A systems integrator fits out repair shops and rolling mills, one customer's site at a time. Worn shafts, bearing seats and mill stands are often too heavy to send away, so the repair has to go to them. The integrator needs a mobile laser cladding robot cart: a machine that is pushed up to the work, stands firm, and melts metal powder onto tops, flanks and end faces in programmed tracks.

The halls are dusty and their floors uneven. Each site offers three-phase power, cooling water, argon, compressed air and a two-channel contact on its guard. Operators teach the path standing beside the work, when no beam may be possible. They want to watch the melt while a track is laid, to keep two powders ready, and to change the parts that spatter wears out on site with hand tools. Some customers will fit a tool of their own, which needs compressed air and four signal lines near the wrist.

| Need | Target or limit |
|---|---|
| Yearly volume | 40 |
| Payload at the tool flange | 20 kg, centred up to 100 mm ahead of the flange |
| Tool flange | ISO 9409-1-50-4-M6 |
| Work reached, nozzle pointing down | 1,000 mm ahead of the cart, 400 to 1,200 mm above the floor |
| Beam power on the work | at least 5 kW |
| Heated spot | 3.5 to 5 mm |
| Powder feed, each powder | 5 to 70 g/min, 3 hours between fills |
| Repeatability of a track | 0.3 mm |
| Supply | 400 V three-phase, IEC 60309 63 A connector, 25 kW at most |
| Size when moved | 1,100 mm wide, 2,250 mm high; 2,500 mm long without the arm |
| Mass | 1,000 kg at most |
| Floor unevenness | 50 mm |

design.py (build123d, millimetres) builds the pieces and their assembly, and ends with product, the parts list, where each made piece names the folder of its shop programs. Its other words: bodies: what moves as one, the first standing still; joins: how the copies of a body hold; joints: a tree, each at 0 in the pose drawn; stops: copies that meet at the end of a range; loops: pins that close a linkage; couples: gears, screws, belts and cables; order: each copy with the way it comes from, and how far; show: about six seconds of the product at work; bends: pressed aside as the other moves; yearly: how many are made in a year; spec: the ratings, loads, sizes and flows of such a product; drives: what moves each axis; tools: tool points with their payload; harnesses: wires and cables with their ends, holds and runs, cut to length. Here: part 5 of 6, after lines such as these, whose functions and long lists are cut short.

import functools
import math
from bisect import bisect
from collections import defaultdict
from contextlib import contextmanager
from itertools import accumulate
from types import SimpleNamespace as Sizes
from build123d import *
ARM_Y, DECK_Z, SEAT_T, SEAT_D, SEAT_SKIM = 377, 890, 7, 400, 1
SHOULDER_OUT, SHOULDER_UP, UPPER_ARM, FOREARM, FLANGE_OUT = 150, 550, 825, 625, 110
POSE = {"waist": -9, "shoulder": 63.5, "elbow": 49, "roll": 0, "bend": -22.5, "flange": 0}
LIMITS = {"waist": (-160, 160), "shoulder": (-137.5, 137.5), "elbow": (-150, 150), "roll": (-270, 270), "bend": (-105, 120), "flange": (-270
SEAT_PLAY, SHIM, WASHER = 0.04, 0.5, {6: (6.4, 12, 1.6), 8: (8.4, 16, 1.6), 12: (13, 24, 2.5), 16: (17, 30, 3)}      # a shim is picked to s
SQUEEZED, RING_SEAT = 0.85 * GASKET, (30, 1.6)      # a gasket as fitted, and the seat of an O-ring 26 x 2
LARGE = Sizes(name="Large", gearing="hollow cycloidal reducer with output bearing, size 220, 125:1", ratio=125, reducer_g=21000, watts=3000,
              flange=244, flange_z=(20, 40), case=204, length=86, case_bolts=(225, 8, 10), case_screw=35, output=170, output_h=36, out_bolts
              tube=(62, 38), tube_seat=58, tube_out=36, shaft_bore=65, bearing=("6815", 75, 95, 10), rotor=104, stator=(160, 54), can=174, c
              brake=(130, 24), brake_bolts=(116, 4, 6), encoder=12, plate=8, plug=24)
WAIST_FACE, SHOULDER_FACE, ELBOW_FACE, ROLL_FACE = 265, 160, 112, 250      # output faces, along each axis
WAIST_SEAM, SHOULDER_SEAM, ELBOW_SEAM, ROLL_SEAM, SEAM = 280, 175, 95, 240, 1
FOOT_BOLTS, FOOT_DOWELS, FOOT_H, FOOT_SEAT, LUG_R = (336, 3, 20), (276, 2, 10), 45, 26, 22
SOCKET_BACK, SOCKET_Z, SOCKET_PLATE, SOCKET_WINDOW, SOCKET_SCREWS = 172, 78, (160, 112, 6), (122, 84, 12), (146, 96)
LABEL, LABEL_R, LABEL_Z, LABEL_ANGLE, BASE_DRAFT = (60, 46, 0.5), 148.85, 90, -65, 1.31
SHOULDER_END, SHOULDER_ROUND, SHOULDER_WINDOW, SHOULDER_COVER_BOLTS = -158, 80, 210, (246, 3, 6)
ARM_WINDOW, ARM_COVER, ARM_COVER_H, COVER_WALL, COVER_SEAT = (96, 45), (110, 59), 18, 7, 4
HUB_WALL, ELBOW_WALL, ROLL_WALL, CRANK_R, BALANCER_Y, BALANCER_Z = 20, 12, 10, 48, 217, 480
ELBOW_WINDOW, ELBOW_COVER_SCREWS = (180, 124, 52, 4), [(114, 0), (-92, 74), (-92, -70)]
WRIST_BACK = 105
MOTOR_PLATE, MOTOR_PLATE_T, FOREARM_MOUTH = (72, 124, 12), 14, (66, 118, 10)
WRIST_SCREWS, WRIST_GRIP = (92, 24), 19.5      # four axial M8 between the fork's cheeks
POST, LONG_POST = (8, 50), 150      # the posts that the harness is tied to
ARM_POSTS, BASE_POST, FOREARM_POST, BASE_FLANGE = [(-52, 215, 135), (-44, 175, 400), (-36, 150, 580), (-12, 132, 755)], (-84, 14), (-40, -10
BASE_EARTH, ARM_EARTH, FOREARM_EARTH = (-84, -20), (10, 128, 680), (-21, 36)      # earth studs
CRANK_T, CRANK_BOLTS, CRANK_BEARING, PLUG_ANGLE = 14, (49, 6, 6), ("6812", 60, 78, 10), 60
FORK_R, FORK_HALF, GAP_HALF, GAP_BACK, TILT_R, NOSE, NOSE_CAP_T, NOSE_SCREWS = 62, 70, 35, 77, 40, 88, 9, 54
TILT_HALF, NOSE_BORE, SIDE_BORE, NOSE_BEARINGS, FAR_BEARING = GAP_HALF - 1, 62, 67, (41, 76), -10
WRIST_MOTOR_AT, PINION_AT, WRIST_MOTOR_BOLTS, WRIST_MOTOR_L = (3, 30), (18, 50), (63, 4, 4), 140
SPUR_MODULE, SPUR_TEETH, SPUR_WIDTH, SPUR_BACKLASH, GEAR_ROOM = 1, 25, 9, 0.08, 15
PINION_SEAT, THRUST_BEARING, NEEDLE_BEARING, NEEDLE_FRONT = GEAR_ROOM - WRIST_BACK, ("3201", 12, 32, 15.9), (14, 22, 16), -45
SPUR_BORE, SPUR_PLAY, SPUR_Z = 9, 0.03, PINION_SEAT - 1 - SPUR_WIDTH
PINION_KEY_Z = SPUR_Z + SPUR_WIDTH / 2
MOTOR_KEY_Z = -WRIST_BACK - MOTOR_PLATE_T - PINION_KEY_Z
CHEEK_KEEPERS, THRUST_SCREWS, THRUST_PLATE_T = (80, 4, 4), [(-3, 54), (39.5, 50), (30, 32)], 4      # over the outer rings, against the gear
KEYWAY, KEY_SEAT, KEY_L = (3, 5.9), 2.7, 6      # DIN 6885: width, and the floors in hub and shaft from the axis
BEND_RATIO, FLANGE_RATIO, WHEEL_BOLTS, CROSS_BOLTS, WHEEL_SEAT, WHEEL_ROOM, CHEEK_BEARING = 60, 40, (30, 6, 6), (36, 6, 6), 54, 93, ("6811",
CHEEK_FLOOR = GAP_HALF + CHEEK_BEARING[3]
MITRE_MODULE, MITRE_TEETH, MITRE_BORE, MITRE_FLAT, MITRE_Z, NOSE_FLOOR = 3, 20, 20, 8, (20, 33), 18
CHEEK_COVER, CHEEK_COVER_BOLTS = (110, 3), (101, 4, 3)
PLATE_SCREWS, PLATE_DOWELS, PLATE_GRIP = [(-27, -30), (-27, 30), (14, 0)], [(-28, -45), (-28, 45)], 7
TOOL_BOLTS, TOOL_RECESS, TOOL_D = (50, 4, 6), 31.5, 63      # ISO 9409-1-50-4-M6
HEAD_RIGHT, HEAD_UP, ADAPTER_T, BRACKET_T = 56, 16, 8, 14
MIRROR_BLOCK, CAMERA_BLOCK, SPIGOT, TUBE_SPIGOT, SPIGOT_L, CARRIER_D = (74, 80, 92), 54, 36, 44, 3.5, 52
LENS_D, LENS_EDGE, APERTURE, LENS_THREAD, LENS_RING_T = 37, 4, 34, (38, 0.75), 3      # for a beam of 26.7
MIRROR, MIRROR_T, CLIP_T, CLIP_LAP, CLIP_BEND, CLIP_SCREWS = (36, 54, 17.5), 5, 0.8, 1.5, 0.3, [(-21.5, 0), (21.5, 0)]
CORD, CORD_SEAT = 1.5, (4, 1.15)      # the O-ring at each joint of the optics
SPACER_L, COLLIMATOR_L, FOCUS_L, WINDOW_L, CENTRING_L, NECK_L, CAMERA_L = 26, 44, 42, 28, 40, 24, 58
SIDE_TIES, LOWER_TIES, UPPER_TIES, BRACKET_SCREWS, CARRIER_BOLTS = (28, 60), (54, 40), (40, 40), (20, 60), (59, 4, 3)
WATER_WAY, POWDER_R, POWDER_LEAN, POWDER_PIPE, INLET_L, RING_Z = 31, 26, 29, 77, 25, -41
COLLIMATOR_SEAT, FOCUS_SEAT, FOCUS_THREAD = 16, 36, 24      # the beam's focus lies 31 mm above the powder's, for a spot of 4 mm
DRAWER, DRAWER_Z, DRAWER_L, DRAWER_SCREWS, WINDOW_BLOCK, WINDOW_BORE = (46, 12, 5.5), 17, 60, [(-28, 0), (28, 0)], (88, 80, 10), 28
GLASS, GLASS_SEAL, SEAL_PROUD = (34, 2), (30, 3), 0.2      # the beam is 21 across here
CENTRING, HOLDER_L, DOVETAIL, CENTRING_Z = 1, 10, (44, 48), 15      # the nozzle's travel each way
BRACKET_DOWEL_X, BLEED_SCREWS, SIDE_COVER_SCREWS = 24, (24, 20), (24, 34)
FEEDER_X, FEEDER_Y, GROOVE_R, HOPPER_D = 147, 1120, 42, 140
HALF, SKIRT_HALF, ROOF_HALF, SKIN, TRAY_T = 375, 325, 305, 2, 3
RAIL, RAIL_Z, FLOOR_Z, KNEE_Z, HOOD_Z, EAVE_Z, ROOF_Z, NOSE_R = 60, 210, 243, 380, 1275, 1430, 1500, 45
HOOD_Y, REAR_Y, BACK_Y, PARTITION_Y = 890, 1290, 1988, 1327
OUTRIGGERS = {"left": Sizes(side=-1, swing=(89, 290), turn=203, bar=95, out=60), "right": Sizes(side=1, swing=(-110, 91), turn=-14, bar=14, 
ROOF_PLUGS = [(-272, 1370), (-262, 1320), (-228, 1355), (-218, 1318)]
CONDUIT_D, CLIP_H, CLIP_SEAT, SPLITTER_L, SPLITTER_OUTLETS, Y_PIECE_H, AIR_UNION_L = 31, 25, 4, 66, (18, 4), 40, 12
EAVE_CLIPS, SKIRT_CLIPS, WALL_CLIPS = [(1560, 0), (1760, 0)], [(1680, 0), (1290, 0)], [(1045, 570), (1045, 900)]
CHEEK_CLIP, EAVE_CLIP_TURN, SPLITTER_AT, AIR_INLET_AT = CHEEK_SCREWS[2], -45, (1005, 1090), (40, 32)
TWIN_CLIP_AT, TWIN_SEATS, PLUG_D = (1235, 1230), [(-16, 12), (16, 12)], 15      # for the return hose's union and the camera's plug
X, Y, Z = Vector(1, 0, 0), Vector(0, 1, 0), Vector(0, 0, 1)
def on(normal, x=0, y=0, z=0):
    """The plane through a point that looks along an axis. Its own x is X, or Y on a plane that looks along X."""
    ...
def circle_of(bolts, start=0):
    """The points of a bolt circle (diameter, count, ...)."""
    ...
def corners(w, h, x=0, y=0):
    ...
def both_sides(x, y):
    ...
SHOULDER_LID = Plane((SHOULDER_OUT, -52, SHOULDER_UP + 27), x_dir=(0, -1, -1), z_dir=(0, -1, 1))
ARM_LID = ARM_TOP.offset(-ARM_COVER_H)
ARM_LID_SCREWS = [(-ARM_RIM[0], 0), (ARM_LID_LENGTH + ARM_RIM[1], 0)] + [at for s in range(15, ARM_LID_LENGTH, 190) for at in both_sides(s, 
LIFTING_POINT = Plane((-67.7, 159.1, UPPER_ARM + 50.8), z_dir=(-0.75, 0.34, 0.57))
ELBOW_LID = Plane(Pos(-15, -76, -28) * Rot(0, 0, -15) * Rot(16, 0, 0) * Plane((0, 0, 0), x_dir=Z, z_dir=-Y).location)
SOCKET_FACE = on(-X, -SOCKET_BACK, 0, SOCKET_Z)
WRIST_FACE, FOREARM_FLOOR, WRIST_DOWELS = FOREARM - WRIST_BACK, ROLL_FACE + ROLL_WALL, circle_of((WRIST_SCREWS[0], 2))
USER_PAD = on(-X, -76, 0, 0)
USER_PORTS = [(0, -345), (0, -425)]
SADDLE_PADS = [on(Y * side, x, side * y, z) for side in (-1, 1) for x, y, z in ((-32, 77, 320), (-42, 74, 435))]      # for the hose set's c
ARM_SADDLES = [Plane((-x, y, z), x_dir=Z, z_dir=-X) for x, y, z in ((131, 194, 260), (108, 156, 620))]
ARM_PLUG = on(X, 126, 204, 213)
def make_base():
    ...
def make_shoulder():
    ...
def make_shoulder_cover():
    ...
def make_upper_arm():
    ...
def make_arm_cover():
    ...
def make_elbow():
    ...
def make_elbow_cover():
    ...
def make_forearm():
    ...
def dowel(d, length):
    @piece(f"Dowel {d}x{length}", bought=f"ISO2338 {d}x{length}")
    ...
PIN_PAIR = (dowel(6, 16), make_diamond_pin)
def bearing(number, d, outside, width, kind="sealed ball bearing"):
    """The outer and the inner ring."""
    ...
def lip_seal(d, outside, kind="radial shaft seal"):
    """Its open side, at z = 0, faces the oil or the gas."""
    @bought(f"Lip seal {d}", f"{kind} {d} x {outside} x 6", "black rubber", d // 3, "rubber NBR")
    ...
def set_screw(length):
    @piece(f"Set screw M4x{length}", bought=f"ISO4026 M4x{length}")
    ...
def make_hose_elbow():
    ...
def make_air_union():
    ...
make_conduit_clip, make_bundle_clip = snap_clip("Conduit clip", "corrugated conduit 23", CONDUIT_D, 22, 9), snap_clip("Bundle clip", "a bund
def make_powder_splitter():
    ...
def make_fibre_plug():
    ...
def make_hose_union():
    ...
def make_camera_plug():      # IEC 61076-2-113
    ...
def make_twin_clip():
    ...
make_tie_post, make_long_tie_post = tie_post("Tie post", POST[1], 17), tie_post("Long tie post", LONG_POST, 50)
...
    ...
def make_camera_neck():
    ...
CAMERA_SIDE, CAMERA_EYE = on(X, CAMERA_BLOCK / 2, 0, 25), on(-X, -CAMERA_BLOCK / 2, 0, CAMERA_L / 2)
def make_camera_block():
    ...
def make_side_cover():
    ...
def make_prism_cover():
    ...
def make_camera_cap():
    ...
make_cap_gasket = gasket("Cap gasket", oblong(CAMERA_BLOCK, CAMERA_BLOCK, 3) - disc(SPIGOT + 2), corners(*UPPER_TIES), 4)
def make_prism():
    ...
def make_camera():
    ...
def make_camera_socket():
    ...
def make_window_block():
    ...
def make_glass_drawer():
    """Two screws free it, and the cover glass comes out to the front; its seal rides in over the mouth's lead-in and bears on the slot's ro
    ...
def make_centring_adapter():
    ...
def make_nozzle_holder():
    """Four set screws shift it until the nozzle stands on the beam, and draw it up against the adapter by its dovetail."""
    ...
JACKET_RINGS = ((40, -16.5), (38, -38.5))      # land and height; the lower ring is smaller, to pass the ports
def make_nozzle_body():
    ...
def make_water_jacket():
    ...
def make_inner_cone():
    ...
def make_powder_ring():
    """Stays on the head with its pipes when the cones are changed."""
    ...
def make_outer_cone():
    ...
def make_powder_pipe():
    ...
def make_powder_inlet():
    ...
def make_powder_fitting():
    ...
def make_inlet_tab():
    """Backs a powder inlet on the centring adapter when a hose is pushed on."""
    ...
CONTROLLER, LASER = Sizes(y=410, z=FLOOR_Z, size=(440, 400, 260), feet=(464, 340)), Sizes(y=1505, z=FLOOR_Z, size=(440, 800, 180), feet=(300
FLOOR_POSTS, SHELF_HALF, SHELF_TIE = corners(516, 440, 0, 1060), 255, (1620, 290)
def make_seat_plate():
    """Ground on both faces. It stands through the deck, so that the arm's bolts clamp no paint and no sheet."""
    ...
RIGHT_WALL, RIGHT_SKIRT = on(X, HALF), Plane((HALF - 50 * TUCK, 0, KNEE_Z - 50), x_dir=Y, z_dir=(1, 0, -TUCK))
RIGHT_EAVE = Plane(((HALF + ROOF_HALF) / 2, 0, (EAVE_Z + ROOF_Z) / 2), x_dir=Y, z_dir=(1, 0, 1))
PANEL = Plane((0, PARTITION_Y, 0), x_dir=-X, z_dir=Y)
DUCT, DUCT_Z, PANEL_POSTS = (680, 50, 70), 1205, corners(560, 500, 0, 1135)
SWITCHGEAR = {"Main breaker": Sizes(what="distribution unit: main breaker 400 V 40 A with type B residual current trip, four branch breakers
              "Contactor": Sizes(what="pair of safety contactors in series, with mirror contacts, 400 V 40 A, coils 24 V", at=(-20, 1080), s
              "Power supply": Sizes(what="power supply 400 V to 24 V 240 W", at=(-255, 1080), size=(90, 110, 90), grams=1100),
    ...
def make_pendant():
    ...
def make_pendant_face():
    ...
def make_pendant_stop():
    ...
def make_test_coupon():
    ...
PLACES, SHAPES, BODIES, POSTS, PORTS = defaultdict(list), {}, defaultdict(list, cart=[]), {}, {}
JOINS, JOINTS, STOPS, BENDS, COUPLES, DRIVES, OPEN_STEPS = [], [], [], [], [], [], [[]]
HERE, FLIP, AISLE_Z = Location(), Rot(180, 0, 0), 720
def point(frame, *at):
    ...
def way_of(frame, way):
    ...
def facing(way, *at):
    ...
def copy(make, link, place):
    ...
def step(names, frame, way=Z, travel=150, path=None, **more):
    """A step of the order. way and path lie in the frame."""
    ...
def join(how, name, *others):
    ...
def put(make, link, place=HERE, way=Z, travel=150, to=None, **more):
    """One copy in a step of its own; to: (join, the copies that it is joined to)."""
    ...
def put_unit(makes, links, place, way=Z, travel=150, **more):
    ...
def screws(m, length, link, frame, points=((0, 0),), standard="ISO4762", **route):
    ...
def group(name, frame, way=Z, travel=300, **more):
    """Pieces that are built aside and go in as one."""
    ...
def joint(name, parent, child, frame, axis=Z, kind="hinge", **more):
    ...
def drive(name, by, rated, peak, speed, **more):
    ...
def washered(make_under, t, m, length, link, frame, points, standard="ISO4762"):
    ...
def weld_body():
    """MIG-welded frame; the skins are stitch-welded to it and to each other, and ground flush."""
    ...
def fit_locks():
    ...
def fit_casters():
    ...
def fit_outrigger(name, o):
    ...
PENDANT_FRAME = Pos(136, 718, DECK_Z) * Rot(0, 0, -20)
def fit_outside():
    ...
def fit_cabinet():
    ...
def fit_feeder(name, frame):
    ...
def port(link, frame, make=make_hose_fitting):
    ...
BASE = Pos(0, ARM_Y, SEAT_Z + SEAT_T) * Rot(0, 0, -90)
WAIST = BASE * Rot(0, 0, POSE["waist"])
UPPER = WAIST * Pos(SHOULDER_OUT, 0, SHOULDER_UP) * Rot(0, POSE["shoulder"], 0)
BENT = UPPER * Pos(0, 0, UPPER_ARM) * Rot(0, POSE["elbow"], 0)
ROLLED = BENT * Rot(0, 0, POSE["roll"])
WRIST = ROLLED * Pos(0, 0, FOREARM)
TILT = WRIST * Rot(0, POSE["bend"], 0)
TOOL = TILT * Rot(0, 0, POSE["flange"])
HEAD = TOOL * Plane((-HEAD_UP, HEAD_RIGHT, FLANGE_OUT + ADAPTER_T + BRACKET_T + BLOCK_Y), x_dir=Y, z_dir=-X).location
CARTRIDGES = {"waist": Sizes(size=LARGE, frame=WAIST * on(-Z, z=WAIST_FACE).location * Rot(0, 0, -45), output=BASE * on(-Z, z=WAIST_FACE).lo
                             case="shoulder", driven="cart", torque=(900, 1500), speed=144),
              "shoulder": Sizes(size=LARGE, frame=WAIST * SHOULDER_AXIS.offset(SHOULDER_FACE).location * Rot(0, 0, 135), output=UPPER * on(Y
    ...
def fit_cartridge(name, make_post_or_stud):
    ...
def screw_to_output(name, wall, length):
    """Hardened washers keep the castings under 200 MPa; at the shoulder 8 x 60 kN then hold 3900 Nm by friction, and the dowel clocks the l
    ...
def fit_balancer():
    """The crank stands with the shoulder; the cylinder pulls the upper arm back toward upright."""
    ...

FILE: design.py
def build_wrist():
    """Mitre gears and needle bearings are pressed in with retaining compound."""
    with group("tilt housing", WRIST, travel=120):
        housing = put(make_tilt_housing, "tilt", TILT)
        put(make_nose_shim, "tilt", TILT * Pos(0, 0, NOSE - SHIM), travel=20)
        with group("tool flange", TILT, travel=100):      # the bearings stand back to back, and the shaft nut preloads them
            cap = put(make_nose_cap, "tilt", TILT)
            rings = bearing("7005", 25, 47, 12, "angular contact ball bearing")
            front = put_unit(rings, ("tilt", "tool"), TILT * Pos(0, 0, NOSE_BEARINGS[1]), travel=40)
            put(lip_seal(32, 47), "tilt", TILT * Pos(0, 0, NOSE + 2), travel=20, to=("press", cap))
            flange = put(make_tool_flange, "tool", TOOL, travel=100)
            for outer, inner in (front, put_unit(rings, ("tilt", "tool"), TILT * Pos(0, 0, NOSE_BEARINGS[0]), -Z, 50)):
                join("press", outer, cap)
                join("press", inner, flange)
            put(make_shaft_nut, "tool", TOOL * Pos(0, 0, NOSE_BEARINGS[0] - 7), -Z, 30)
            tool_gear = put(make_mitre_gear, "tool", TOOL, -Z, 30, to=("press", flange))
        screws(5, 18, "tilt", TILT * Pos(0, 0, NOSE + NOSE_CAP_T), corners(NOSE_SCREWS, NOSE_SCREWS))
    left, right = TILT * on(-Y).location, TILT * on(Y).location * Rot(0, 0, 180 / MITRE_TEETH)
    with group("cross shaft", right, travel=100):
        hollow = put(make_hollow_trunnion, "tilt", TILT * on(Y).location)
        near = put_unit(bearing("6005", 25, 47, 12), ("tilt", "cross shaft"), right * Pos(0, 0, CROSS_BEARING), -Z, 50)
        put(make_mitre_shim, "cross shaft", right * Pos(0, 0, MITRE_Z[1]), -Z, 60)
        cross_gear = copy(make_mitre_gear, "cross shaft", right)
        step([cross_gear], TILT, path=[(0, -2.5, 0), (0, 0, 70)])
        cross = put(make_cross_shaft, "cross shaft", right, travel=80, to=("press", cross_gear))
        far = put_unit(bearing("6201", 12, 32, 10), ("tilt", "cross shaft"), right * Pos(0, 0, FAR_BEARING), -Z, 30)
    screws(5, 35, "tilt", TILT * CAGE_HEADS.location, CAGE_SCREWS, travel=85)
    put(make_trunnion_spacer, "tilt", left * Pos(0, 0, TILT_HALF), travel=50)
    cheeks = [put_unit(bearing(*CHEEK_BEARING), ("forearm", "tilt"), left * Pos(0, 0, GAP_HALF), travel=50)]
    trunnion = put(make_trunnion, "tilt", left, travel=50)
    join("press", hollow, housing, near[0])
    join("press", cross, near[1], far[1])
    join("glue", far[0], housing)
    cheeks.append(put_unit(bearing(*CHEEK_BEARING), ("forearm", "tilt"), right * Pos(0, 0, GAP_HALF), travel=50))
    joint("cross shaft", "tilt", "cross shaft", TILT * Pos(0, CROSS_BEARING + 6), Y)
    COUPLES.append({"follows": "cross shaft", "drive": "flange", "ratio": -1, "between": [cross_gear, tool_gear]})
    trains = (("bend", -1, "tilt", left, BEND_GEARS, BEND_RATIO, WHEEL_BOLTS, 40), ("flange", 1, "cross shaft", right, FLANGE_GEARS, FLANGE_RATIO, CROSS_BOLTS, 12))
    mesh = lambda side: Rot(0, 0, side * math.degrees(math.atan2(PINION_AT[1] - WRIST_MOTOR_AT[1], PINION_AT[0] - WRIST_MOTOR_AT[0])))
    driven = {}
    for (name, side, link, frame, gears, ratio, bolts, length), (outer, inner), journal in zip(trains, cheeks, (trunnion, hollow)):
        join("press", outer, "Wrist fork-1")
        join("press", inner, journal)
        washered(make_keeper, KEEPER_T, 4, 10, "forearm", WRIST * on(Y * side).offset(CHEEK_FLOOR).location, circle_of(CHEEK_KEEPERS))
        put(make_wheel_shim, link, frame * Pos(0, 0, WHEEL_SEAT) * Rot(0, 0, 30 * (side > 0)), travel=30)
        wheel = put(gears[0], link, frame * Pos(0, 0, WHEEL_SEAT + SHIM), travel=30)
        screws(6, length, link, frame * Pos(0, 0, WHEEL_SEAT + SHIM + 5), circle_of(bolts))
        axis, spinner = WRIST * Pos(PINION_AT[0], side * PINION_AT[1]), f"{name} pinion"
        put(make_needle_bearing, "forearm", axis * Pos(0, 0, NEEDLE_FRONT - NEEDLE_BEARING[2]), -Z, 80, to=("press", "Wrist fork-1"))
        with group(spinner, axis, -Z, 90):
            pinion = put(gears[1], spinner, axis * mesh(side))
            put(make_pinion_shim, spinner, axis * Pos(0, 0, PINION_SEAT + THRUST_BEARING[3]), -Z, 40)
            outer, inner = put_unit(bearing(*THRUST_BEARING, "double-row angular contact ball bearing"), ("forearm", spinner), axis * Pos(0, 0, PINION_SEAT), -Z, 40)
            put(make_gear_spacer, spinner, axis * Pos(0, 0, SPUR_Z + SPUR_WIDTH), -Z, 20)
            put(make_parallel_key, spinner, axis * mesh(side) * on(X, KEY_SEAT, 0, PINION_KEY_Z).location, travel=20)
            driven[name] = put(make_spur_gear, spinner, axis * Pos(0, 0, SPUR_Z) * mesh(side), -Z, 20)
            put(make_thin_nut, spinner, axis * Pos(0, 0, SPUR_Z) * FLIP, travel=20)
        put(make_thrust_plate, "forearm", WRIST * (Pos(0, 0, PINION_SEAT - THRUST_PLATE_T) if side > 0 else Pos(0, 0, PINION_SEAT) * FLIP), -Z * side, 30)
        screws(4, 12, "forearm", WRIST * Pos(0, 0, PINION_SEAT - THRUST_PLATE_T) * FLIP, [(x, -side * y) for x, y in THRUST_SCREWS])
        join("press", outer, "Wrist fork-1")
        join("press", inner, pinion)
        joint(spinner, "forearm", spinner, axis * Pos(0, 0, PINION_SEAT + 8))
        COUPLES.append({"follows": spinner, "drive": "bend" if side < 0 else "cross shaft", "ratio": ratio, "between": [pinion, wheel], "unit": True})
    rear = WRIST * Pos(0, 0, -WRIST_BACK - MOTOR_PLATE_T) * FLIP
    for pin, (x, y) in zip(PIN_PAIR, PLATE_DOWELS):
        put(pin, "forearm", WRIST * Pos(x, y, -WRIST_BACK - 8) * Rot(0, 0, 90), -Z, 20, to=("press", "Wrist fork-1"))
    put(make_motor_plate, "forearm", WRIST * Pos(0, 0, -WRIST_BACK) * FLIP, travel=40)
    screws(6, 20, "forearm", WRIST * Pos(0, 0, -WRIST_BACK - PLATE_GRIP) * FLIP, PLATE_SCREWS)
    for name, side, rated, peak, speed, more in (("bend", -1, 55, 100, 300, {}), ("flange", 1, 30, 50, 450, {"with": "bend"})):
        frame, rotor = rear * Pos(WRIST_MOTOR_AT[0], -side * WRIST_MOTOR_AT[1]), f"{name} rotor"
        with group(f"{name} motor", frame, travel=40):      # each goes in with its gear, and its mesh is tried by itself
            motor = [copy(make_wrist_motor, "forearm", frame), copy(make_wrist_motor_shaft, rotor, frame * mesh(-side))]
            step(motor, frame, travel=40)
            put(make_parallel_key, rotor, frame * mesh(-side) * on(X, KEY_SEAT, 0, MOTOR_KEY_Z).location, travel=20)
            gear = put(make_spur_gear, rotor, WRIST * Pos(WRIST_MOTOR_AT[0], side * WRIST_MOTOR_AT[1], SPUR_Z) * mesh(side), travel=20, to=("glue", motor[1]))
        screws(4, 16, "forearm", frame * Pos(0, 0, 8), circle_of(WRIST_MOTOR_BOLTS, 45))
        joint(rotor, "forearm", rotor, frame, -Z)
        COUPLES.append({"follows": rotor, "drive": f"{name} pinion", "ratio": -1, "between": [gear, driven[name]]})
        drive(name, motor, rated, peak, speed, brake=True, **more)


SOCKET = BASE * SOCKET_FACE.offset(SQUEEZED).location
PLUG = SOCKET * Pos(0, 0, 4) * Rot(0, 0, 180)

def fit_arm():
    axes = (("waist", BASE * Pos(0, 0, WAIST_SEAM), Z), ("shoulder", UPPER * Pos(0, SHOULDER_FACE - 20), Y), ("elbow", BENT * Pos(0, ELBOW_SEAM), Y),
            ("roll", BENT * Pos(0, 0, ROLL_SEAM), Z), ("bend", WRIST, Y), ("flange", TILT * Pos(0, 0, 60), Z))
    links = ("cart", "shoulder", "upper arm", "elbow", "forearm", "tilt", "tool")
    for (name, frame, axis), parent, child in zip(axes, links, links[1:]):
        joint(name, parent, child, frame, axis, range=[limit - POSE[name] for limit in LIMITS[name]])
    put(make_seat_plate, "cart", BASE * Pos(0, 0, -SEAT_T))
    for x, y in circle_of(FOOT_DOWELS, 90):
        put(dowel(FOOT_DOWELS[2], 32), "cart", BASE * Pos(x, y, -20), travel=40, to=("press", "Arm plate-1"))
    with group("base", BASE):      # the waist is screwed up on the bench, through the base's open foot
        with group("column", WAIST):
            put(make_shoulder, "shoulder", WAIST)
            fit_cartridge("waist", make_earth_post)
        put(make_base, "cart", BASE, -Z)
        screw_to_output("waist", HUB_WALL, 40)
        POSTS["base"], POSTS["base earth"] = (put(make, "cart", BASE * Pos(*at, BASE_FLANGE), path=[(0, 0, 35), (-150, 0, 0)]) for make, at in ((make_tie_post, BASE_POST), (make_earth_post, BASE_EARTH)))
    for x, y in circle_of(FOOT_BOLTS):
        screws(FOOT_BOLTS[2], 55, "cart", BASE * Pos(x, y, FOOT_SEAT), path=[(0, 0, 140), (0, math.copysign(500, y), 0)])
    fit_cartridge("shoulder", make_tie_post)
    with group("upper arm", UPPER, Y, 150):
        arm = put(make_upper_arm, "upper arm", UPPER)
        outer, inner = put_unit(bearing(*CRANK_BEARING), ("upper arm", "shoulder"), UPPER * on(-Y, y=SHOULDER_FACE + HUB_WALL).location, travel=40)
    join("press", outer, arm)
    join("glue", inner, "Torque tube-1")      # retaining compound
    screw_to_output("shoulder", HUB_WALL, 40)
    fit_balancer()
    POSTS["upper arm"] = [put(make_tie_post, "upper arm", UPPER * on(Y, *at).location, travel=20) for at in ARM_POSTS]
    POSTS["arm earth"] = put(make_earth_post, "upper arm", UPPER * on(Y, *ARM_EARTH).location, travel=20)
    with group("elbow", BENT, -Y, 100):
        put(make_elbow, "elbow", BENT)
        fit_cartridge("elbow", make_tie_post)
        fit_cartridge("roll", make_earth_post)
    screw_to_output("elbow", ELBOW_WALL, 25)
    put(make_forearm, "forearm", ROLLED)
    screw_to_output("roll", ROLL_WALL, 20)
    POSTS["forearm"] = put(make_long_tie_post, "forearm", ROLLED * Pos(*FOREARM_POST, FOREARM_FLOOR), path=[(0, 0, 20), (30, 0, 0), (0, 0, 280)])
    POSTS["forearm earth"] = put(make_earth_post, "forearm", ROLLED * Pos(*FOREARM_EARTH, FOREARM_FLOOR), travel=300)
    PORTS["user"] = put(make_user_socket, "forearm", ROLLED * USER_PAD.location * Pos(*USER_PORTS[0]), travel=30)
    PORTS["air outlet"] = port("forearm", ROLLED * USER_PAD.location * Pos(*USER_PORTS[1]), make_air_union)
    for pin, (x, y) in zip(PIN_PAIR, WRIST_DOWELS):
        put(pin, "forearm", ROLLED * Pos(x, y, WRIST_FACE + 8) * FLIP, -Z, 20, to=("press", "Forearm-1"))
    with group("wrist", WRIST, travel=200):
        put(make_wrist_fork, "forearm", WRIST)
        build_wrist()
        screws(8, 10, "forearm", WRIST * GREASE_FACE.location, GREASE_PORTS)
        for side in (Y, -Y):
            put(make_cheek_gasket, "forearm", WRIST * on(side).offset(FORK_HALF - CHEEK_COVER[1] - SQUEEZED).location, travel=20)
            put(make_cheek_cover, "forearm", WRIST * on(side).offset(FORK_HALF - CHEEK_COVER[1]).location, travel=20)
            screws(3, 10, "forearm", WRIST * on(side).offset(FORK_HALF).location, circle_of(CHEEK_COVER_BOLTS, 45), "ISO7380")
    for x, y in corners(*WRIST_SCREWS):
        screws(8, 35, "forearm", WRIST * Pos(x, y, WRIST_GRIP - WRIST_BACK), path=[(0, 0, 46), (x, 0, 0)])
    put(make_socket_gasket, "cart", BASE * SOCKET_FACE.location, travel=40)
    with group("socket plate", SOCKET, travel=60):
        put(make_socket_plate, "cart", SOCKET)
        put(make_arm_socket, "cart", SOCKET * Pos(0, 0, 4), travel=30)
        screws(4, 8, "cart", SOCKET * Pos(0, 0, 8), corners(*HOOD_SCREWS))
        PORTS["air inlet"] = port("cart", SOCKET * Pos(*AIR_INLET_AT, 4), make_air_union)
    screws(5, 12, "cart", SOCKET * Pos(0, 0, 4), corners(*SOCKET_SCREWS))
    put(make_arm_plug, "cart", PLUG, travel=30)
    screws(6, 16, "cart", PLUG * Pos(0, 0, 18), HOOD_LOCKS)
    label = BASE * Rot(0, 0, LABEL_ANGLE) * Pos(LABEL_R, 0, LABEL_Z) * Rot(0, -BASE_DRAFT, 0) * Pos(-LABEL_R, 0) * Rot(0, 0, -math.degrees(LABEL[0] / LABEL_R / 2))
    put(make_rating_plate, "cart", label, X, 30, to=("glue", "Base-1"))
    for link, frame, gasket, cover, m, points in (("shoulder", WAIST * SHOULDER_LID.location, make_shoulder_gasket, make_shoulder_cover, 6, circle_of(SHOULDER_COVER_BOLTS)),
                                                  ("elbow", BENT * ELBOW_LID.location, make_elbow_gasket, make_elbow_cover, 5, ELBOW_COVER_SCREWS)):
        put(gasket, link, frame, travel=80)
        put(cover, link, frame * Pos(0, 0, SQUEEZED), travel=80)
        screws(m, 20, link, frame * Pos(0, 0, SQUEEZED + 11), points)
    screws(12, 16, "upper arm", UPPER * LIFTING_POINT.location)
    screws(8, 10, "upper arm", UPPER * ARM_PLUG.location, standard="ISO7380")
    put(make_arm_gasket, "upper arm", UPPER * ARM_LID.location, travel=40)
    put(make_arm_cover, "upper arm", UPPER * ARM_LID.offset(SQUEEZED).location, travel=40)
    screws(5, 16, "upper arm", UPPER * ARM_LID.offset(SQUEEZED + COVER_SEAT).location, ARM_LID_SCREWS, "ISO7380")


def fit_head():
    left, down = HEAD * on(-X, -BLOCK_X).location * Rot(0, 0, 180), HEAD * Pos(0, 0, -BLOCK_Z - FOCUS_L)
    collimator, window = left * Pos(0, 0, SPACER_L), down * Pos(0, 0, -WINDOW_L)
    fibre, nozzle, camera = collimator * Pos(0, 0, COLLIMATOR_L), window * Pos(0, 0, -CENTRING_L), HEAD * Pos(0, 0, BLOCK_Z + 4 + NECK_L)
    face = TOOL * Pos(0, 0, FLANGE_OUT)
    seal = lambda d, mouth: put(o_ring(d, CORD), "tool", mouth * Pos(0, 0, -CORD_SEAT[1] / 2), travel=20)
    put(dowel(6, 24), "tool", face * Pos(TOOL_BOLTS[0] / 2, 0, -9), travel=30, to=("press", "Tool flange-1"))
    put(make_tool_adapter, "tool", face, travel=40)
    put(make_head_bracket, "tool", face * Pos(0, 0, ADAPTER_T), travel=40)
    screws(6, 25, "tool", face * Pos(0, 0, ADAPTER_T + BRACKET_T - 6.5), circle_of(TOOL_BOLTS, 45))
    with group("head", TOOL, travel=100):
        block, carrier = put(make_mirror_block, "tool", HEAD), HEAD * on(X).location
        for pin, (x, z) in zip(PIN_PAIR, BRACKET_DOWELS):
            put(pin, "tool", HEAD * on(-Y, x, BLOCK_Y + 8, z).location * Rot(0, 0, 90), -Z, 20, to=("press", block))
        put(dowel(3, 12), "tool", carrier * Pos(*CARRIER_DOWEL, BLOCK_X - 6), travel=20, to=("press", block))
        with group("mirror", carrier, travel=80):
            put(make_mirror_carrier, "tool", carrier)
            put(o_ring(CARRIER_D - 3, CORD), "tool", carrier * Pos(0, 0, CARRIER_RING), -Z, 70)
            put(make_mirror, "tool", carrier * MIRROR_FACE.location, travel=40)
            put(make_mirror_clip, "tool", carrier * MIRROR_FACE.offset(-CLIP_BEND).location, travel=40)
            screws(3, 6, "tool", carrier * MIRROR_FACE.offset(CLIP_T - CLIP_BEND).location, CLIP_SCREWS, "ISO7380")
        screws(3, 12, "tool", carrier * Pos(0, 0, BLOCK_X + 6), circle_of(CARRIER_BOLTS, 45))
        seal(TUBE_SPIGOT, left)
        put(make_collimator_tube, "tool", left)
        put(make_collimator_lens, "tool", left * Pos(0, 0, COLLIMATOR_SEAT))
        put(make_lens_ring, "tool", left * Pos(0, 0, COLLIMATOR_SEAT + LENS_EDGE), travel=20)
        put(o_ring(TUBE_SPIGOT, CORD), "tool", collimator * Pos(0, 0, CORD_SEAT[1] / 2), travel=20)
        block = put(make_collimator_block, "tool", collimator)
        seal(SPIGOT, fibre)
        put(make_fibre_flange, "tool", fibre)
        screws(5, 100, "tool", fibre * Pos(0, 0, 22), corners(*SIDE_TIES))
        seal(30, fibre * Pos(0, 0, 38))
        put(make_fibre_socket, "tool", fibre * Pos(0, 0, 38), travel=30)
        bleed = collimator * on(X, BLOCK_Y, 0, COLLIMATOR_L / 2).location
        put(make_bleed_plate, "tool", bleed, to=("glue", block))
        screws(3, 8, "tool", bleed * Pos(0, 0, 3), corners(*BLEED_SCREWS), "ISO7380")
        put(make_bleed_screw, "tool", bleed * Pos(0, 0, 3) * Rot(0, 0, 70), travel=20)
        seal(TUBE_SPIGOT, down * Pos(0, 0, FOCUS_L) * FLIP)
        with group("focus", down, -Z, 40):
            put(make_focus_tube, "tool", down)
            put(make_lens_ring, "tool", down * Pos(0, 0, FOCUS_SEAT) * FLIP, -Z, 30)
            put(make_focus_lens, "tool", down * Pos(0, 0, FOCUS_SEAT), travel=50)
            put(make_lens_ring, "tool", down * Pos(0, 0, FOCUS_SEAT + LENS_EDGE), travel=20)
            put(o_ring(TUBE_SPIGOT, CORD), "tool", down * Pos(0, 0, -CORD_SEAT[1] / 2), -Z, 20)
        put(make_window_block, "tool", window, -Z, 40)
        seal(SPIGOT, window * FLIP)
        put(make_centring_adapter, "tool", nozzle, -Z)
        screws(5, 110, "tool", nozzle * Pos(0, 0, HOLDER_L) * FLIP, corners(*LOWER_TIES))
        with group("nozzle", nozzle, -Z, 100):
            put(make_nozzle_body, "tool", nozzle)
            put(make_nozzle_holder, "tool", nozzle, travel=20)
            for land, z in JACKET_RINGS:
                put(o_ring(land - 3, CORD), "tool", nozzle * Pos(0, 0, z), -Z, 50)
            put(make_water_jacket, "tool", nozzle * Rot(0, 0, -35), -Z, 50)
            put(make_inner_cone, "tool", nozzle * Pos(0, 0, -51), -Z, 30)
            with group("powder ring", nozzle, -Z, 180):      # silver soldered with a torch
                manifold = put(make_powder_ring, "tool", nozzle * Pos(0, 0, RING_Z))
                for k, way_in in enumerate(nozzle * Pos(0, 0, RING_Z) * plane.location for plane in POWDER_PORTS):
                    pipe = put(make_powder_pipe, "tool", way_in * Pos(0, 0, POWDER_PIPE / 2 - 8) * Rot(0, -90, 0), X, 20, to=("solder", manifold))
                    inlet = put(make_powder_inlet, "tool", way_in * Pos(0, 0, POWDER_PIPE - 18), travel=20, to=("solder", pipe))
                    put(make_inlet_tab, "tool", nozzle * Rot(0, 0, 90 * k) * on(-Y, 0, 2, RING_Z).location, travel=20, to=("solder", inlet))
            for plane in POWDER_PORTS:
                port("tool", nozzle * Pos(0, 0, RING_Z) * plane.offset(POWDER_PIPE - 18 + INLET_L).location, make_powder_fitting)
            put(make_outer_cone, "tool", nozzle * Pos(0, 0, RING_Z), -Z, 70)
        for side in CENTRING_SCREWS:
            put(set_screw(16), "tool", nozzle * side.offset(-0.25).location, travel=20)
        mouth = window * DRAWER_MOUTH.location
        with group("glass drawer", mouth, travel=80):
            put(make_glass_drawer, "tool", mouth)
            put(make_cover_glass, "tool", window * Pos(0, 0, DRAWER_Z + GLASS_SEAT), travel=30)
            put(make_glass_seal, "tool", window * Pos(0, 0, DRAWER_Z + GLASS_SEAT + GLASS[1]), travel=30)
        screws(3, 8, "tool", mouth * Pos(0, 0, 3), DRAWER_SCREWS)
        put(make_top_plate, "tool", HEAD * Pos(0, 0, BLOCK_Z))
        with group("camera neck", HEAD, travel=40):
            put(make_camera_neck, "tool", HEAD * Pos(0, 0, BLOCK_Z + 4))
            put(o_ring(SPIGOT - 3, CORD), "tool", HEAD * Pos(0, 0, BLOCK_Z + 4 + NECK_RING), -Z, 20)
        put(o_ring(SPIGOT, CORD), "tool", camera * Pos(0, 0, CORD_SEAT[1] / 2), travel=20)
        put(make_camera_block, "tool", camera)
        put(make_cap_gasket, "tool", camera * Pos(0, 0, CAMERA_L), travel=20)
        lid, eye = camera * Pos(0, 0, CAMERA_L + SQUEEZED), camera * CAMERA_EYE.location
        with group("prism", camera, travel=60):
            cap = put(make_camera_cap, "tool", lid)
            put(make_prism, "tool", lid, -Z, 20, to=("glue", cap))
        screws(4, 100, "tool", lid * Pos(0, 0, 4), corners(*UPPER_TIES))
        seal(24, eye)
        put(make_camera, "tool", eye, travel=30)
        put(make_camera_socket, "tool", eye * Pos(0, 0, 58), travel=30)
        for make, frame, points in ((make_mirror_cover, HEAD * on(-Y, y=-BLOCK_Y).location, MIRROR_COVER_SCREWS),
                                    (make_prism_cover, camera * on(-Y, y=-CAMERA_BLOCK / 2, z=CAMERA_L / 2).location, CAMERA_COVER_SCREWS)):
            put(make, "tool", frame, travel=30)
            screws(3, 8, "tool", frame * Pos(0, 0, 3), points, "ISO7380")
        put(make_head_plate, "tool", HEAD * on(-Y, 0, -BLOCK_Y - 3, 22).location, travel=20, to=("glue", "Mirror cover-1"))
        put(make_side_cover, "tool", camera * CAMERA_SIDE.location, travel=30)
        screws(3, 8, "tool", camera * CAMERA_SIDE.offset(4).location, corners(*SIDE_COVER_SCREWS), "ISO7380")
        for name, x, side in (("top rear", -WATER_WAY, Y), ("low front", WATER_WAY, -Y), ("low rear", -WATER_WAY, -Y)):
            PORTS[name] = port("tool", collimator * on(side, x, 0, COLLIMATOR_L / 2).offset(48).location)
        PORTS["top front"] = port("tool", collimator * on(Y, WATER_WAY, 48, COLLIMATOR_L / 2).location * Rot(0, 0, 45), make_hose_elbow)
        port("tool", nozzle * SHIELD_PORT.location)
        PORTS["fibre in"], PORTS["fibre out"] = (port("tool", fibre * on(side, z=38 + 59).offset(21).location) for side in (-X, Y))
        PORTS["mirror in"], PORTS["mirror out"] = (port("tool", carrier * place) for place in (Pos(0, 0, BLOCK_X + 20), CARRIER_PORT.location))
        PORTS["nozzle in"], PORTS["nozzle out"] = (port("tool", nozzle * Rot(0, 0, -35) * on(side, z=-25).offset(24).location) for side in (-X, X))
    screws(6, 25, "tool", HEAD * on(Y, y=BLOCK_Y + BRACKET_T).location, corners(*BRACKET_SCREWS))


def clip(link, frame, make=make_conduit_clip):
    """A clip with its screw, and the frame in its middle, with z along the conduit."""
    name = put(make, link, frame, travel=20)
    screws(5, 10, link, frame * Pos(0, 0, CLIP_SEAT), standard="ISO7380")
    return name, frame * facing(X, 0, 0, CLIP_H)


def fit_clips():
    """The hose set travels in clips on the right-hand side, and works from those on the upper arm and the forearm."""
    stowed = ((RIGHT_EAVE, EAVE_CLIPS[1:], EAVE_CLIP_TURN), (RIGHT_WALL.offset(SKIN), [CHEEK_CLIP], -90), (RIGHT_SKIRT, SKIRT_CLIPS, 180), (RIGHT_WALL, WALL_CLIPS[:1], 90))
    POSTS["hose set"] = [clip("cart", plane.location * Pos(*at) * Rot(0, 0, turn)) for plane, points, turn in stowed for at in points]
    POSTS["hose set"].append(clip("cart", RIGHT_WALL.location * Pos(*WALL_CLIPS[1]) * Rot(0, 0, 90), make_bundle_clip))
    for make, plane, at, turn, grip in ((make_powder_splitter, RIGHT_WALL, SPLITTER_AT, 90, 46), (make_fibre_plug, RIGHT_EAVE, EAVE_CLIPS[0], 0, 55)):
        holder, middle = clip("cart", plane.location * Pos(*at) * Rot(0, 0, turn))
        frame = middle * Pos(0, 0, -grip)
        PORTS[make.title] = put(make, "cart", frame, travel=grip + 15, to=("clamp", holder)), frame
    seat = RIGHT_WALL.location * Pos(*TWIN_CLIP_AT)
    holder = put(make_twin_clip, "cart", seat, travel=20)
    screws(5, 10, "cart", seat * Pos(0, 0, CLIP_SEAT), standard="ISO7380")
    for make, at in zip((make_hose_union, make_camera_plug), TWIN_SEATS):
        frame = seat * facing(X, -20, *at)
        PORTS[make.title] = put(make, "cart", frame, travel=35, to=("clamp", holder)), frame
    for seat in ARM_SADDLES:
        clip("upper arm", UPPER * seat.location)
    clip("forearm", ROLLED * SADDLE_PADS[-1].location * Rot(0, 0, 90))


FEEDERS = {"left": Pos(-FEEDER_X, FEEDER_Y, HOOD_Z), "right": Pos(FEEDER_X, FEEDER_Y, HOOD_Z)}
weld_body()
fit_locks()
fit_casters()
for outrigger in OUTRIGGERS.items():
    fit_outrigger(*outrigger)
fit_outside()
for feeder in FEEDERS.items():
    fit_feeder(*feeder)
fit_cabinet()
fit_arm()
fit_head()
fit_clips()
put(make_test_coupon, "cart", Pos(-228, 180, DECK_Z), to=("rests", "Deck-1"))
join("rests", put_unit((make_pendant, make_pendant_face, make_pendant_stop), ["cart"] * 3, PENDANT_FRAME)[0], "Deck-1")


# ================================================================ Wiring
# 400 V, 37 A drawn: mains inlet, main switch, main breaker (40 A), and its branches to the arm controller (13 A), the chiller (6 A), the power
#   supply (6 A) and, through the two contactors, the laser (32 A).
# 24 V, 10 A: the power supply feeds only the fuse unit. Its channels feed the PLC with gas unit, tower and encoders (2 A; the thinnest core bears 2.7),
#   both safety relays with the contactors' coils (2 A), the feeder board through the laser relay (6 A), the fan (1 A) and the camera (1 A).
# Arm: the controller's six amplifiers drive the motors, its 24 V outputs lift the brakes, and it feeds 5 V to the encoders; all run through the
#   arm cable, the socket on the base and the arm harness.
# Feeders: the PLC pulses the four switches of the feeder board and holds each disc's speed by its encoder; the motors hang on the roof sockets, 1.3 A each,
#   behind a 1.6 A fuse each.
# Camera: its socket on the hood takes two data pairs from the controller, and 24 V from the fuse unit.
# Drives: the rear button, the pendant's button and, in automatic mode, the site's guard open both channels of the safety relay, which stops the drives
#   until it is reset. With the mode switch on teach, the guard may stand open: the controller's safety board then holds the arm to 250 mm/s and
#   drives it only while the enabling switch is held, with no reset between.
# Laser: the laser relay switches both contactors, the laser's own interlock and the feeders. It closes only on the safety relay's release (automatic
#   mode, guard shut, no stop), with the key switch on, the mirror contacts closed and the reset button pressed. The arm is taught with that key out.
# Interlocks: the laser emits only while both of the chiller's flow switches and the coupler's plug contact are closed.
# Earth: the mains earth runs unswitched to the main breaker's earth bar, and from there to the frame, every unit, every arm motor and the stud of
#   every arm casting; the cowl is bonded at the inlet.
# Argon: from the back through the gas unit to both feeder pots and to the shield gas coupling.
# Water: the site's water cools the chiller, whose own inhibited water runs through the laser, and through the coupler to the head's couplings.
# Powder: both feeders blow into the Y-piece, and the splitter at the hose set's end shares the stream among the nozzle's four inlets.
# Air: one line for tools runs inside the arm, from the socket plate to the forearm.
HARNESSES = []
PHASES = (("L1", "brown"), ("L2", "black"), ("L3", "grey"), ("PE", "green-yellow"))
LEADS = {"waist": (170, 140, 135, 160), "shoulder": (190, 135, 145), "elbow": (140, 110, 130), "roll": (165, 140, 130, 110)}      # motor, brake, encoder, earth


def end(name, by, frame, **more):
    return {"on": name, "by": by, "at": point(frame), "out": way_of(frame, Z), "row": way_of(frame, X), **more}


def tie(name, frame, at, along, word="tie"):
    return {word: name, "at": point(frame, *at), "along": way_of(frame, along)}


def led(frame, *items):
    """A run: ends and holds, free lengths, and points of the frame."""
    return [point(frame, *item) if isinstance(item, tuple) else item for item in items]


def lead(name, kind, d, run, after=None, **more):
    """A harness of one cable or hose; its run holds the ends and holds themselves."""
    first, *holds, last = (item for item in run if isinstance(item, dict))
    names = iter(["a", *(f"hold {k}" for k, _ in enumerate(holds, 1)), "b"])
    HARNESSES.append({"name": name, "ends": {"a": first, "b": last}, "holds": {f"hold {k}": hold for k, hold in enumerate(holds, 1)},
                      "runs": [[next(names) if isinstance(item, dict) else item for item in run]],
                      "cables": [{"kind": kind, "d": d, "from": "a", "to": "b", **more}], **({"after": after} if after else {})})


def cores(nets, amps):
    return [[net, str(pin), str(pin), colour, amps * (net not in ("PE", "N"))] for pin, (net, colour) in enumerate(nets, 1)]


def loops(*names):
    """The cores of contact loops: one out and one back for each."""
    return cores(zip([f"{name} {way}" for name in names for way in ("out", "back")], ("white", "brown", "green", "yellow", "grey", "pink", "blue", "red", "black", "violet", "orange", "grey-pink")), 0.1)


def earth_lug(stud, frame, way):
    """A ring lug on the collar of a stud that stands on the frame."""
    return end(stud, "ring M6", frame * facing(way, 0, 0, 6)) | {"row": way_of(frame, Z)}

def wire_arm():
    """Thin PTFE torsion cables and the air hose lie loose in a greased braid and twist in the four cable tubes, tied on both sides of each joint.
    Behind the roll axis they run on beside the wrist motors and turn back, which spreads its long twist. Each cartridge is threaded on and
    plugged before it goes in; the wrist's leads reach out of the forearm's mouth."""
    ends = {"socket": end("Socket plate-1", "heavy-duty 72", SOCKET * Pos(0, 0, -8) * FLIP, drawn="Arm socket-1", amps=10, fitted_in_place=True, after="Arm socket-1"),
            "user": end(PORTS["user"], "JST PH 4", ROLLED * USER_PAD.location * Pos(*USER_PORTS[0], -16) * FLIP, fitted_in_place=True),
            "base earth": earth_lug(POSTS["base earth"], BASE * Pos(*BASE_EARTH, BASE_FLANGE), X),
            "arm earth": earth_lug(POSTS["arm earth"], UPPER * on(Y, *ARM_EARTH).location, Y),
            "forearm earth": earth_lug(POSTS["forearm earth"], ROLLED * Pos(*FOREARM_EARTH, FOREARM_FLOOR) * Rot(0, 0, -20), -Y)}
    ends |= {"air inlet": behind("air inlet", "fitting", AIR_UNION_L) | {"after": PORTS["air inlet"][0]}, "air outlet": behind("air outlet", "fitting", AIR_UNION_L)}
    holds = {"base": tie(POSTS["base"], BASE, (BASE_POST[0], 0, BASE_FLANGE + 46), X), "forearm": tie(POSTS["forearm"], ROLLED, (FOREARM_POST[0] + 3, FOREARM_POST[1] + 8.5, FOREARM_FLOOR + LONG_POST - 12), Z)}
    for k, (post, (x, y, z)) in enumerate(zip(POSTS["upper arm"], ARM_POSTS), 1):
        holds[f"arm {k}"] = tie(post, UPPER, (x + (11 if k == 4 else -11), y + 42, z), Z)
    runs, cables, pins = [], [], iter(range(1, 73))
    for (name, c), hold in zip(CARTRIDGES.items(), ("shoulder", "shoulder", "elbow", "elbow")):
        s, plugs, rim = c.size, c.frame * Rot(0, 0, PLUG_ANGLE), c.size.brake[0] / 2
        if name == hold:
            holds[name] = tie(c.post, c.frame, (s.post_r, 13 if s is LARGE else 10, s.end - (42 if s is LARGE else 32)), X) | {"after": c.post}
        else:
            ends[f"{name} earth"] = earth_lug(c.post, c.frame * Pos(s.post_r, 0, s.end) * FLIP, -Y) | {"after": c.post}
            runs.append([hold, LEADS[name][3], f"{name} earth"])
        for word, unit, by, r, z, free in (("motor", c.stator, "Mini-Fit 2x2" if s is LARGE else "Micro-Fit 2x2", s.stator[0] / 2, s.plug_z, LEADS[name][0]),
                                           ("brake", c.brake, "JST XH 2", rim, s.brake_end + 8, LEADS[name][1]), ("encoder", c.encoder, "JST GH 5", rim, s.encoder_end + 5, LEADS[name][2])):
            ends[f"{name} {word}"] = end(unit, by, plugs * facing(X, r, 0, z), after=c.post, keyed="by colour")
            runs.append(led(plugs, hold, free, *[(rim, -20, s.end - 25)] * (name == hold), (r + 24, 0, z - 14), f"{name} {word}"))
    for name, unit, (x, y) in zip(("bend", "flange"), ("Wrist motor-1", "Wrist motor-2"), both_sides(*WRIST_MOTOR_AT)):
        for word, by, aside in (("motor", "Micro-Fit 2x2", 13), ("brake", "JST XH 2", 0), ("encoder", "JST GH 5", -13)):
            ends[f"{name} {word}"] = end(unit, by, ROLLED * facing(-Z, x + aside, y, WRIST_FACE - MOTOR_PLATE_T - WRIST_MOTOR_L), keyed="by colour")
            runs.append(["forearm", 220, f"{name} {word}"])
    runs += [{"via": via, "cover": "braid"} for via in (
        led(WAIST, "base", 660, (0, 0, 200), (0, 0, 480), (40, -55, 525), "shoulder"), led(UPPER, "shoulder", 548, (0, -40, 0), (0, 205, 0), (-15, 258, 40), "arm 1"),
        ["arm 1", 271, "arm 2", 184, "arm 3", 188, "arm 4"], led(BENT, "arm 4", 320, (0, 110, 0), (0, -40, 0), "elbow"), led(BENT, "elbow", 570, (0, 0, 125), (0, 0, 270), (-34, 45, 380), (-36, 25, 450), "forearm"))]
    runs += [["socket", 90, "base"], ["forearm", 140, "user"], ["base", 70, "base earth"], ["arm 3", 135, "arm earth"], ["forearm", 200, "forearm earth"],
             ["air inlet", 95, "base"], led(ROLLED, "forearm", 150, (-40, 15, 370), (-38, 30, 400), "air outlet")]
    cables.append({"kind": "PU hose blue", "d": 4, "from": "air inlet", "to": "air outlet"})

    def from_socket(kind, d, to, nets):
        cables.append({"kind": f"{kind} PTFE torsion robot cable 600 V", "d": d, "from": "socket", "to": to,
                       "cores": [[net if net == "PE" else f"{to} {net}", str(next(pins)), str(pin), colour, amps * (net not in ("PE", "screen"))] for pin, (net, colour, amps) in enumerate(nets, 1)]})

    for name, mm2, d, amps in (("waist", 1, 4.8, 6), ("shoulder", 1, 4.8, 6), ("elbow", 0.5, 3.8, 3), ("roll", 0.34, 3.3, 1.4), ("bend", 0.34, 3.3, 1.2), ("flange", 0.34, 3.3, 1.2)):
        from_socket(f"4x{mm2} orange", d, f"{name} motor", [(*core, amps) for core in PHASES])
        from_socket("2x0.25 grey", 2.5, f"{name} brake", [("24V", "red", 1), ("0V", "blue", 1)])
        from_socket("2x2x0.14 screened green", 3.2, f"{name} encoder", [(*core, 0.1) for core in (("5V", "red"), ("0V", "black"), ("data+", "white"), ("data-", "violet"), ("screen", "screen"))])
    from_socket("4x0.14 yellow", 2.6, "user", [(f"line {k}", colour, 0.5) for k, colour in enumerate(("white", "brown", "green", "yellow"), 1)])
    bonds = [f"socket.{next(pins)}", *(f"{link} earth.1" for link in ("base", "waist", "arm", "roll", "forearm"))]
    wires = [["PE", a, b, "1.5 mm2 PTFE flex 600 V green-yellow"] for a, b in zip(bonds, bonds[1:])]
    HARNESSES.append({"name": "Arm", "after": CARTRIDGES["waist"].post, "ends": ends, "holds": holds, "runs": runs, "wires": wires, "cables": cables})


def terminals(name, x, side, by="ferrule", pitch=6):
    """The terminals on the upper (1) or lower (-1) face of a unit on the partition."""
    unit = SWITCHGEAR[name]
    return end(f"{name}-1", by, PANEL.location * facing(Y * side, x, unit.at[1] + side * unit.size[1] / 2, 35), pitch=pitch)


def wire_panel(after):
    panel, forks = PANEL.location, (-260, -190, -90, -20, 60, 125)
    drops = {"supply in": ("Power supply", -280, 1, 6, 0), "supply out": ("Power supply", -240, 1, 6, 0), "fuses": ("Fuse unit", -140, 1, 6, 1), "plc": ("PLC", -120, -1, 6, 2),
             "coil": ("Contactor", -40, 1, 6, 3), "poles": ("Contactor", 0, 1, 8, 3), "relay": ("Safety relay", 20, -1, 5, 4), "laser relay": ("Laser relay", 100, -1, 3.5, 4),
             "laser branch": ("Main breaker", 100, 1, 8, 4), "supply branch": ("Main breaker", 140, 1, 6, 5)}      # unit, x, side, pitch, fork
    ends = {name: terminals(unit, x, side, pitch=pitch) for name, (unit, x, side, pitch, _) in drops.items()} | {ref: {"board": "Feeder board-1", "ref": ref} for ref in ("J1", "J2")}
    slots = {name: (x, side, k) for name, (_, x, side, _, k) in drops.items()} | {"J1": (160, -1, 5), "J2": (180, -1, 5)}
    holds = {f"fork {x}": {"at": point(panel, x, DUCT_Z, 35), "along": way_of(panel, X)} for x in forks}
    runs = [{"via": [f"fork {a}", b - a, f"fork {b}"], "in": "Duct-1"} for a, b in zip(forks, forks[1:])]
    for name, (x, side, k) in slots.items():
        runs.append({"via": led(panel, f"fork {forks[k]}", abs(x - forks[k]) + (66 if name[0] == "J" else 57 + 3 * side), (x, DUCT_Z - side * 8, 35), (x, DUCT_Z - side * 32, 35), name), "dressed": True})
    wires = [[net, f"{branch} branch.{pin}", f"{to}.{pin}", f"{size} mm2 600 V {colour}", amps * (net != "PE")]
             for branch, to, size, amps, nets in (("laser", "poles", 10, 26, PHASES[:3]), ("supply", "supply in", 1.5, 0.5, PHASES)) for pin, (net, colour) in enumerate(nets, 1)]
    wires += [["24V", "supply out.1", "fuses.1", "1.5 mm2 red", 9], ["GND", "supply out.2", "fuses.2", "1.5 mm2 blue", 9],
              ["PLC 24V", "fuses.3", "plc.1", "1 mm2 red", 1.6], ["GND", "fuses.4", "plc.2", "1 mm2 blue", 1.6],
              ["relay 24V", "fuses.5", "relay.1", "0.75 mm2 red", 0.2], ["GND", "fuses.6", "relay.2", "0.75 mm2 blue", 0.2],
              ["relay 24V", "fuses.7", "laser relay.1", "0.75 mm2 red", 0.8], ["GND", "fuses.8", "laser relay.2", "0.75 mm2 blue", 0.8],
              ["feeder 24V", "fuses.9", "laser relay.3", "1 mm2 red", 5.2], ["+24V", "laser relay.4", "J1.1", "1 mm2 red", 5.2], ["GND", "fuses.10", "J1.2", "1 mm2 blue", 5.2]]
    wires += [[f"PWM{k}", f"plc.{k + 2}", f"J2.{k}", "0.5 mm2 white", 0.01] for k in range(1, 5)]
    wires += [[net, f"laser relay.{k + 4}", f"coil.{k}", "0.75 mm2 orange", 0.3] for k, net in enumerate(("coil A+", "coil A-", "coil B+", "coil B-", "mirror out", "mirror back"), 1)]
    lead("Laser release", "6x0.25 cable", 5.6, [end("Safety relay-1", "pluggable 3.81 6", panel * Pos(25, 1340, 90)), 150, end("Laser relay-1", "pluggable 3.81 6", panel * Pos(100, 1340, 90))], after,
         cores=loops("release A", "release B", "laser reset"))
    HARNESSES.append({"name": "Panel", "after": after, "ends": ends, "holds": holds, "runs": runs, "wires": wires})
    channels = range(1, 5)
    HARNESSES.append({"name": "Feeder outlets", "after": after, "holds": {"post": tie(POSTS["panel"][3], panel, (PANEL_POSTS[3][0] - 8, PANEL_POSTS[3][1], 40), Y)},
                      "ends": {f"J{k + 2}": {"board": "Feeder board-1", "ref": f"J{k + 2}"} for k in channels}
                      | {f"socket {k}": end(f"Roof socket-{k}", "solder", facing(-Z, *ROOF_PLUGS[k - 1], ROOF_Z - 10), pitch=5) for k in channels},
                      "runs": [led(panel, f"J{k + 2}", 210 - 5 * k, (186 + 14 * k, 1250, 40), (250, 1310, 55), "post") for k in channels] + [["post", 105 + 10 * k, f"socket {k}"] for k in channels],
                      "wires": [[net, f"J{k + 2}.{pin}", f"socket {k}.{pin}", f"0.75 mm2 {colour}", 1.3] for k in channels for pin, net, colour in ((1, f"VM{k}", "red"), (2, f"M{k}", "black"))]})


def down_to_controller(side, lane, x):
    """From the partition's lower post along the floor to the controller's back."""
    k, inset = side < 0, 10 * side
    (px, pz), (front, rear) = PANEL_POSTS[2 * k], FLOOR_POSTS[2 - 2 * k:4 - 2 * k]
    return [tie(POSTS["panel"][2 * k], HERE, (-px - inset, PARTITION_Y + lane, pz), Z), [rear[0] + inset, PARTITION_Y + 60 + lane, FLOOR_Z + 160],
            *(tie(post, HERE, (u + inset, v, FLOOR_Z + 55 - lane), Y) for post, (u, v) in ((POSTS["floor"][3 - 2 * k], rear), (POSTS["floor"][2 - 2 * k], front))),
            facing(Y, x, CONTROLLER.y + CONTROLLER.size[1] / 2, FLOOR_Z + 70)]
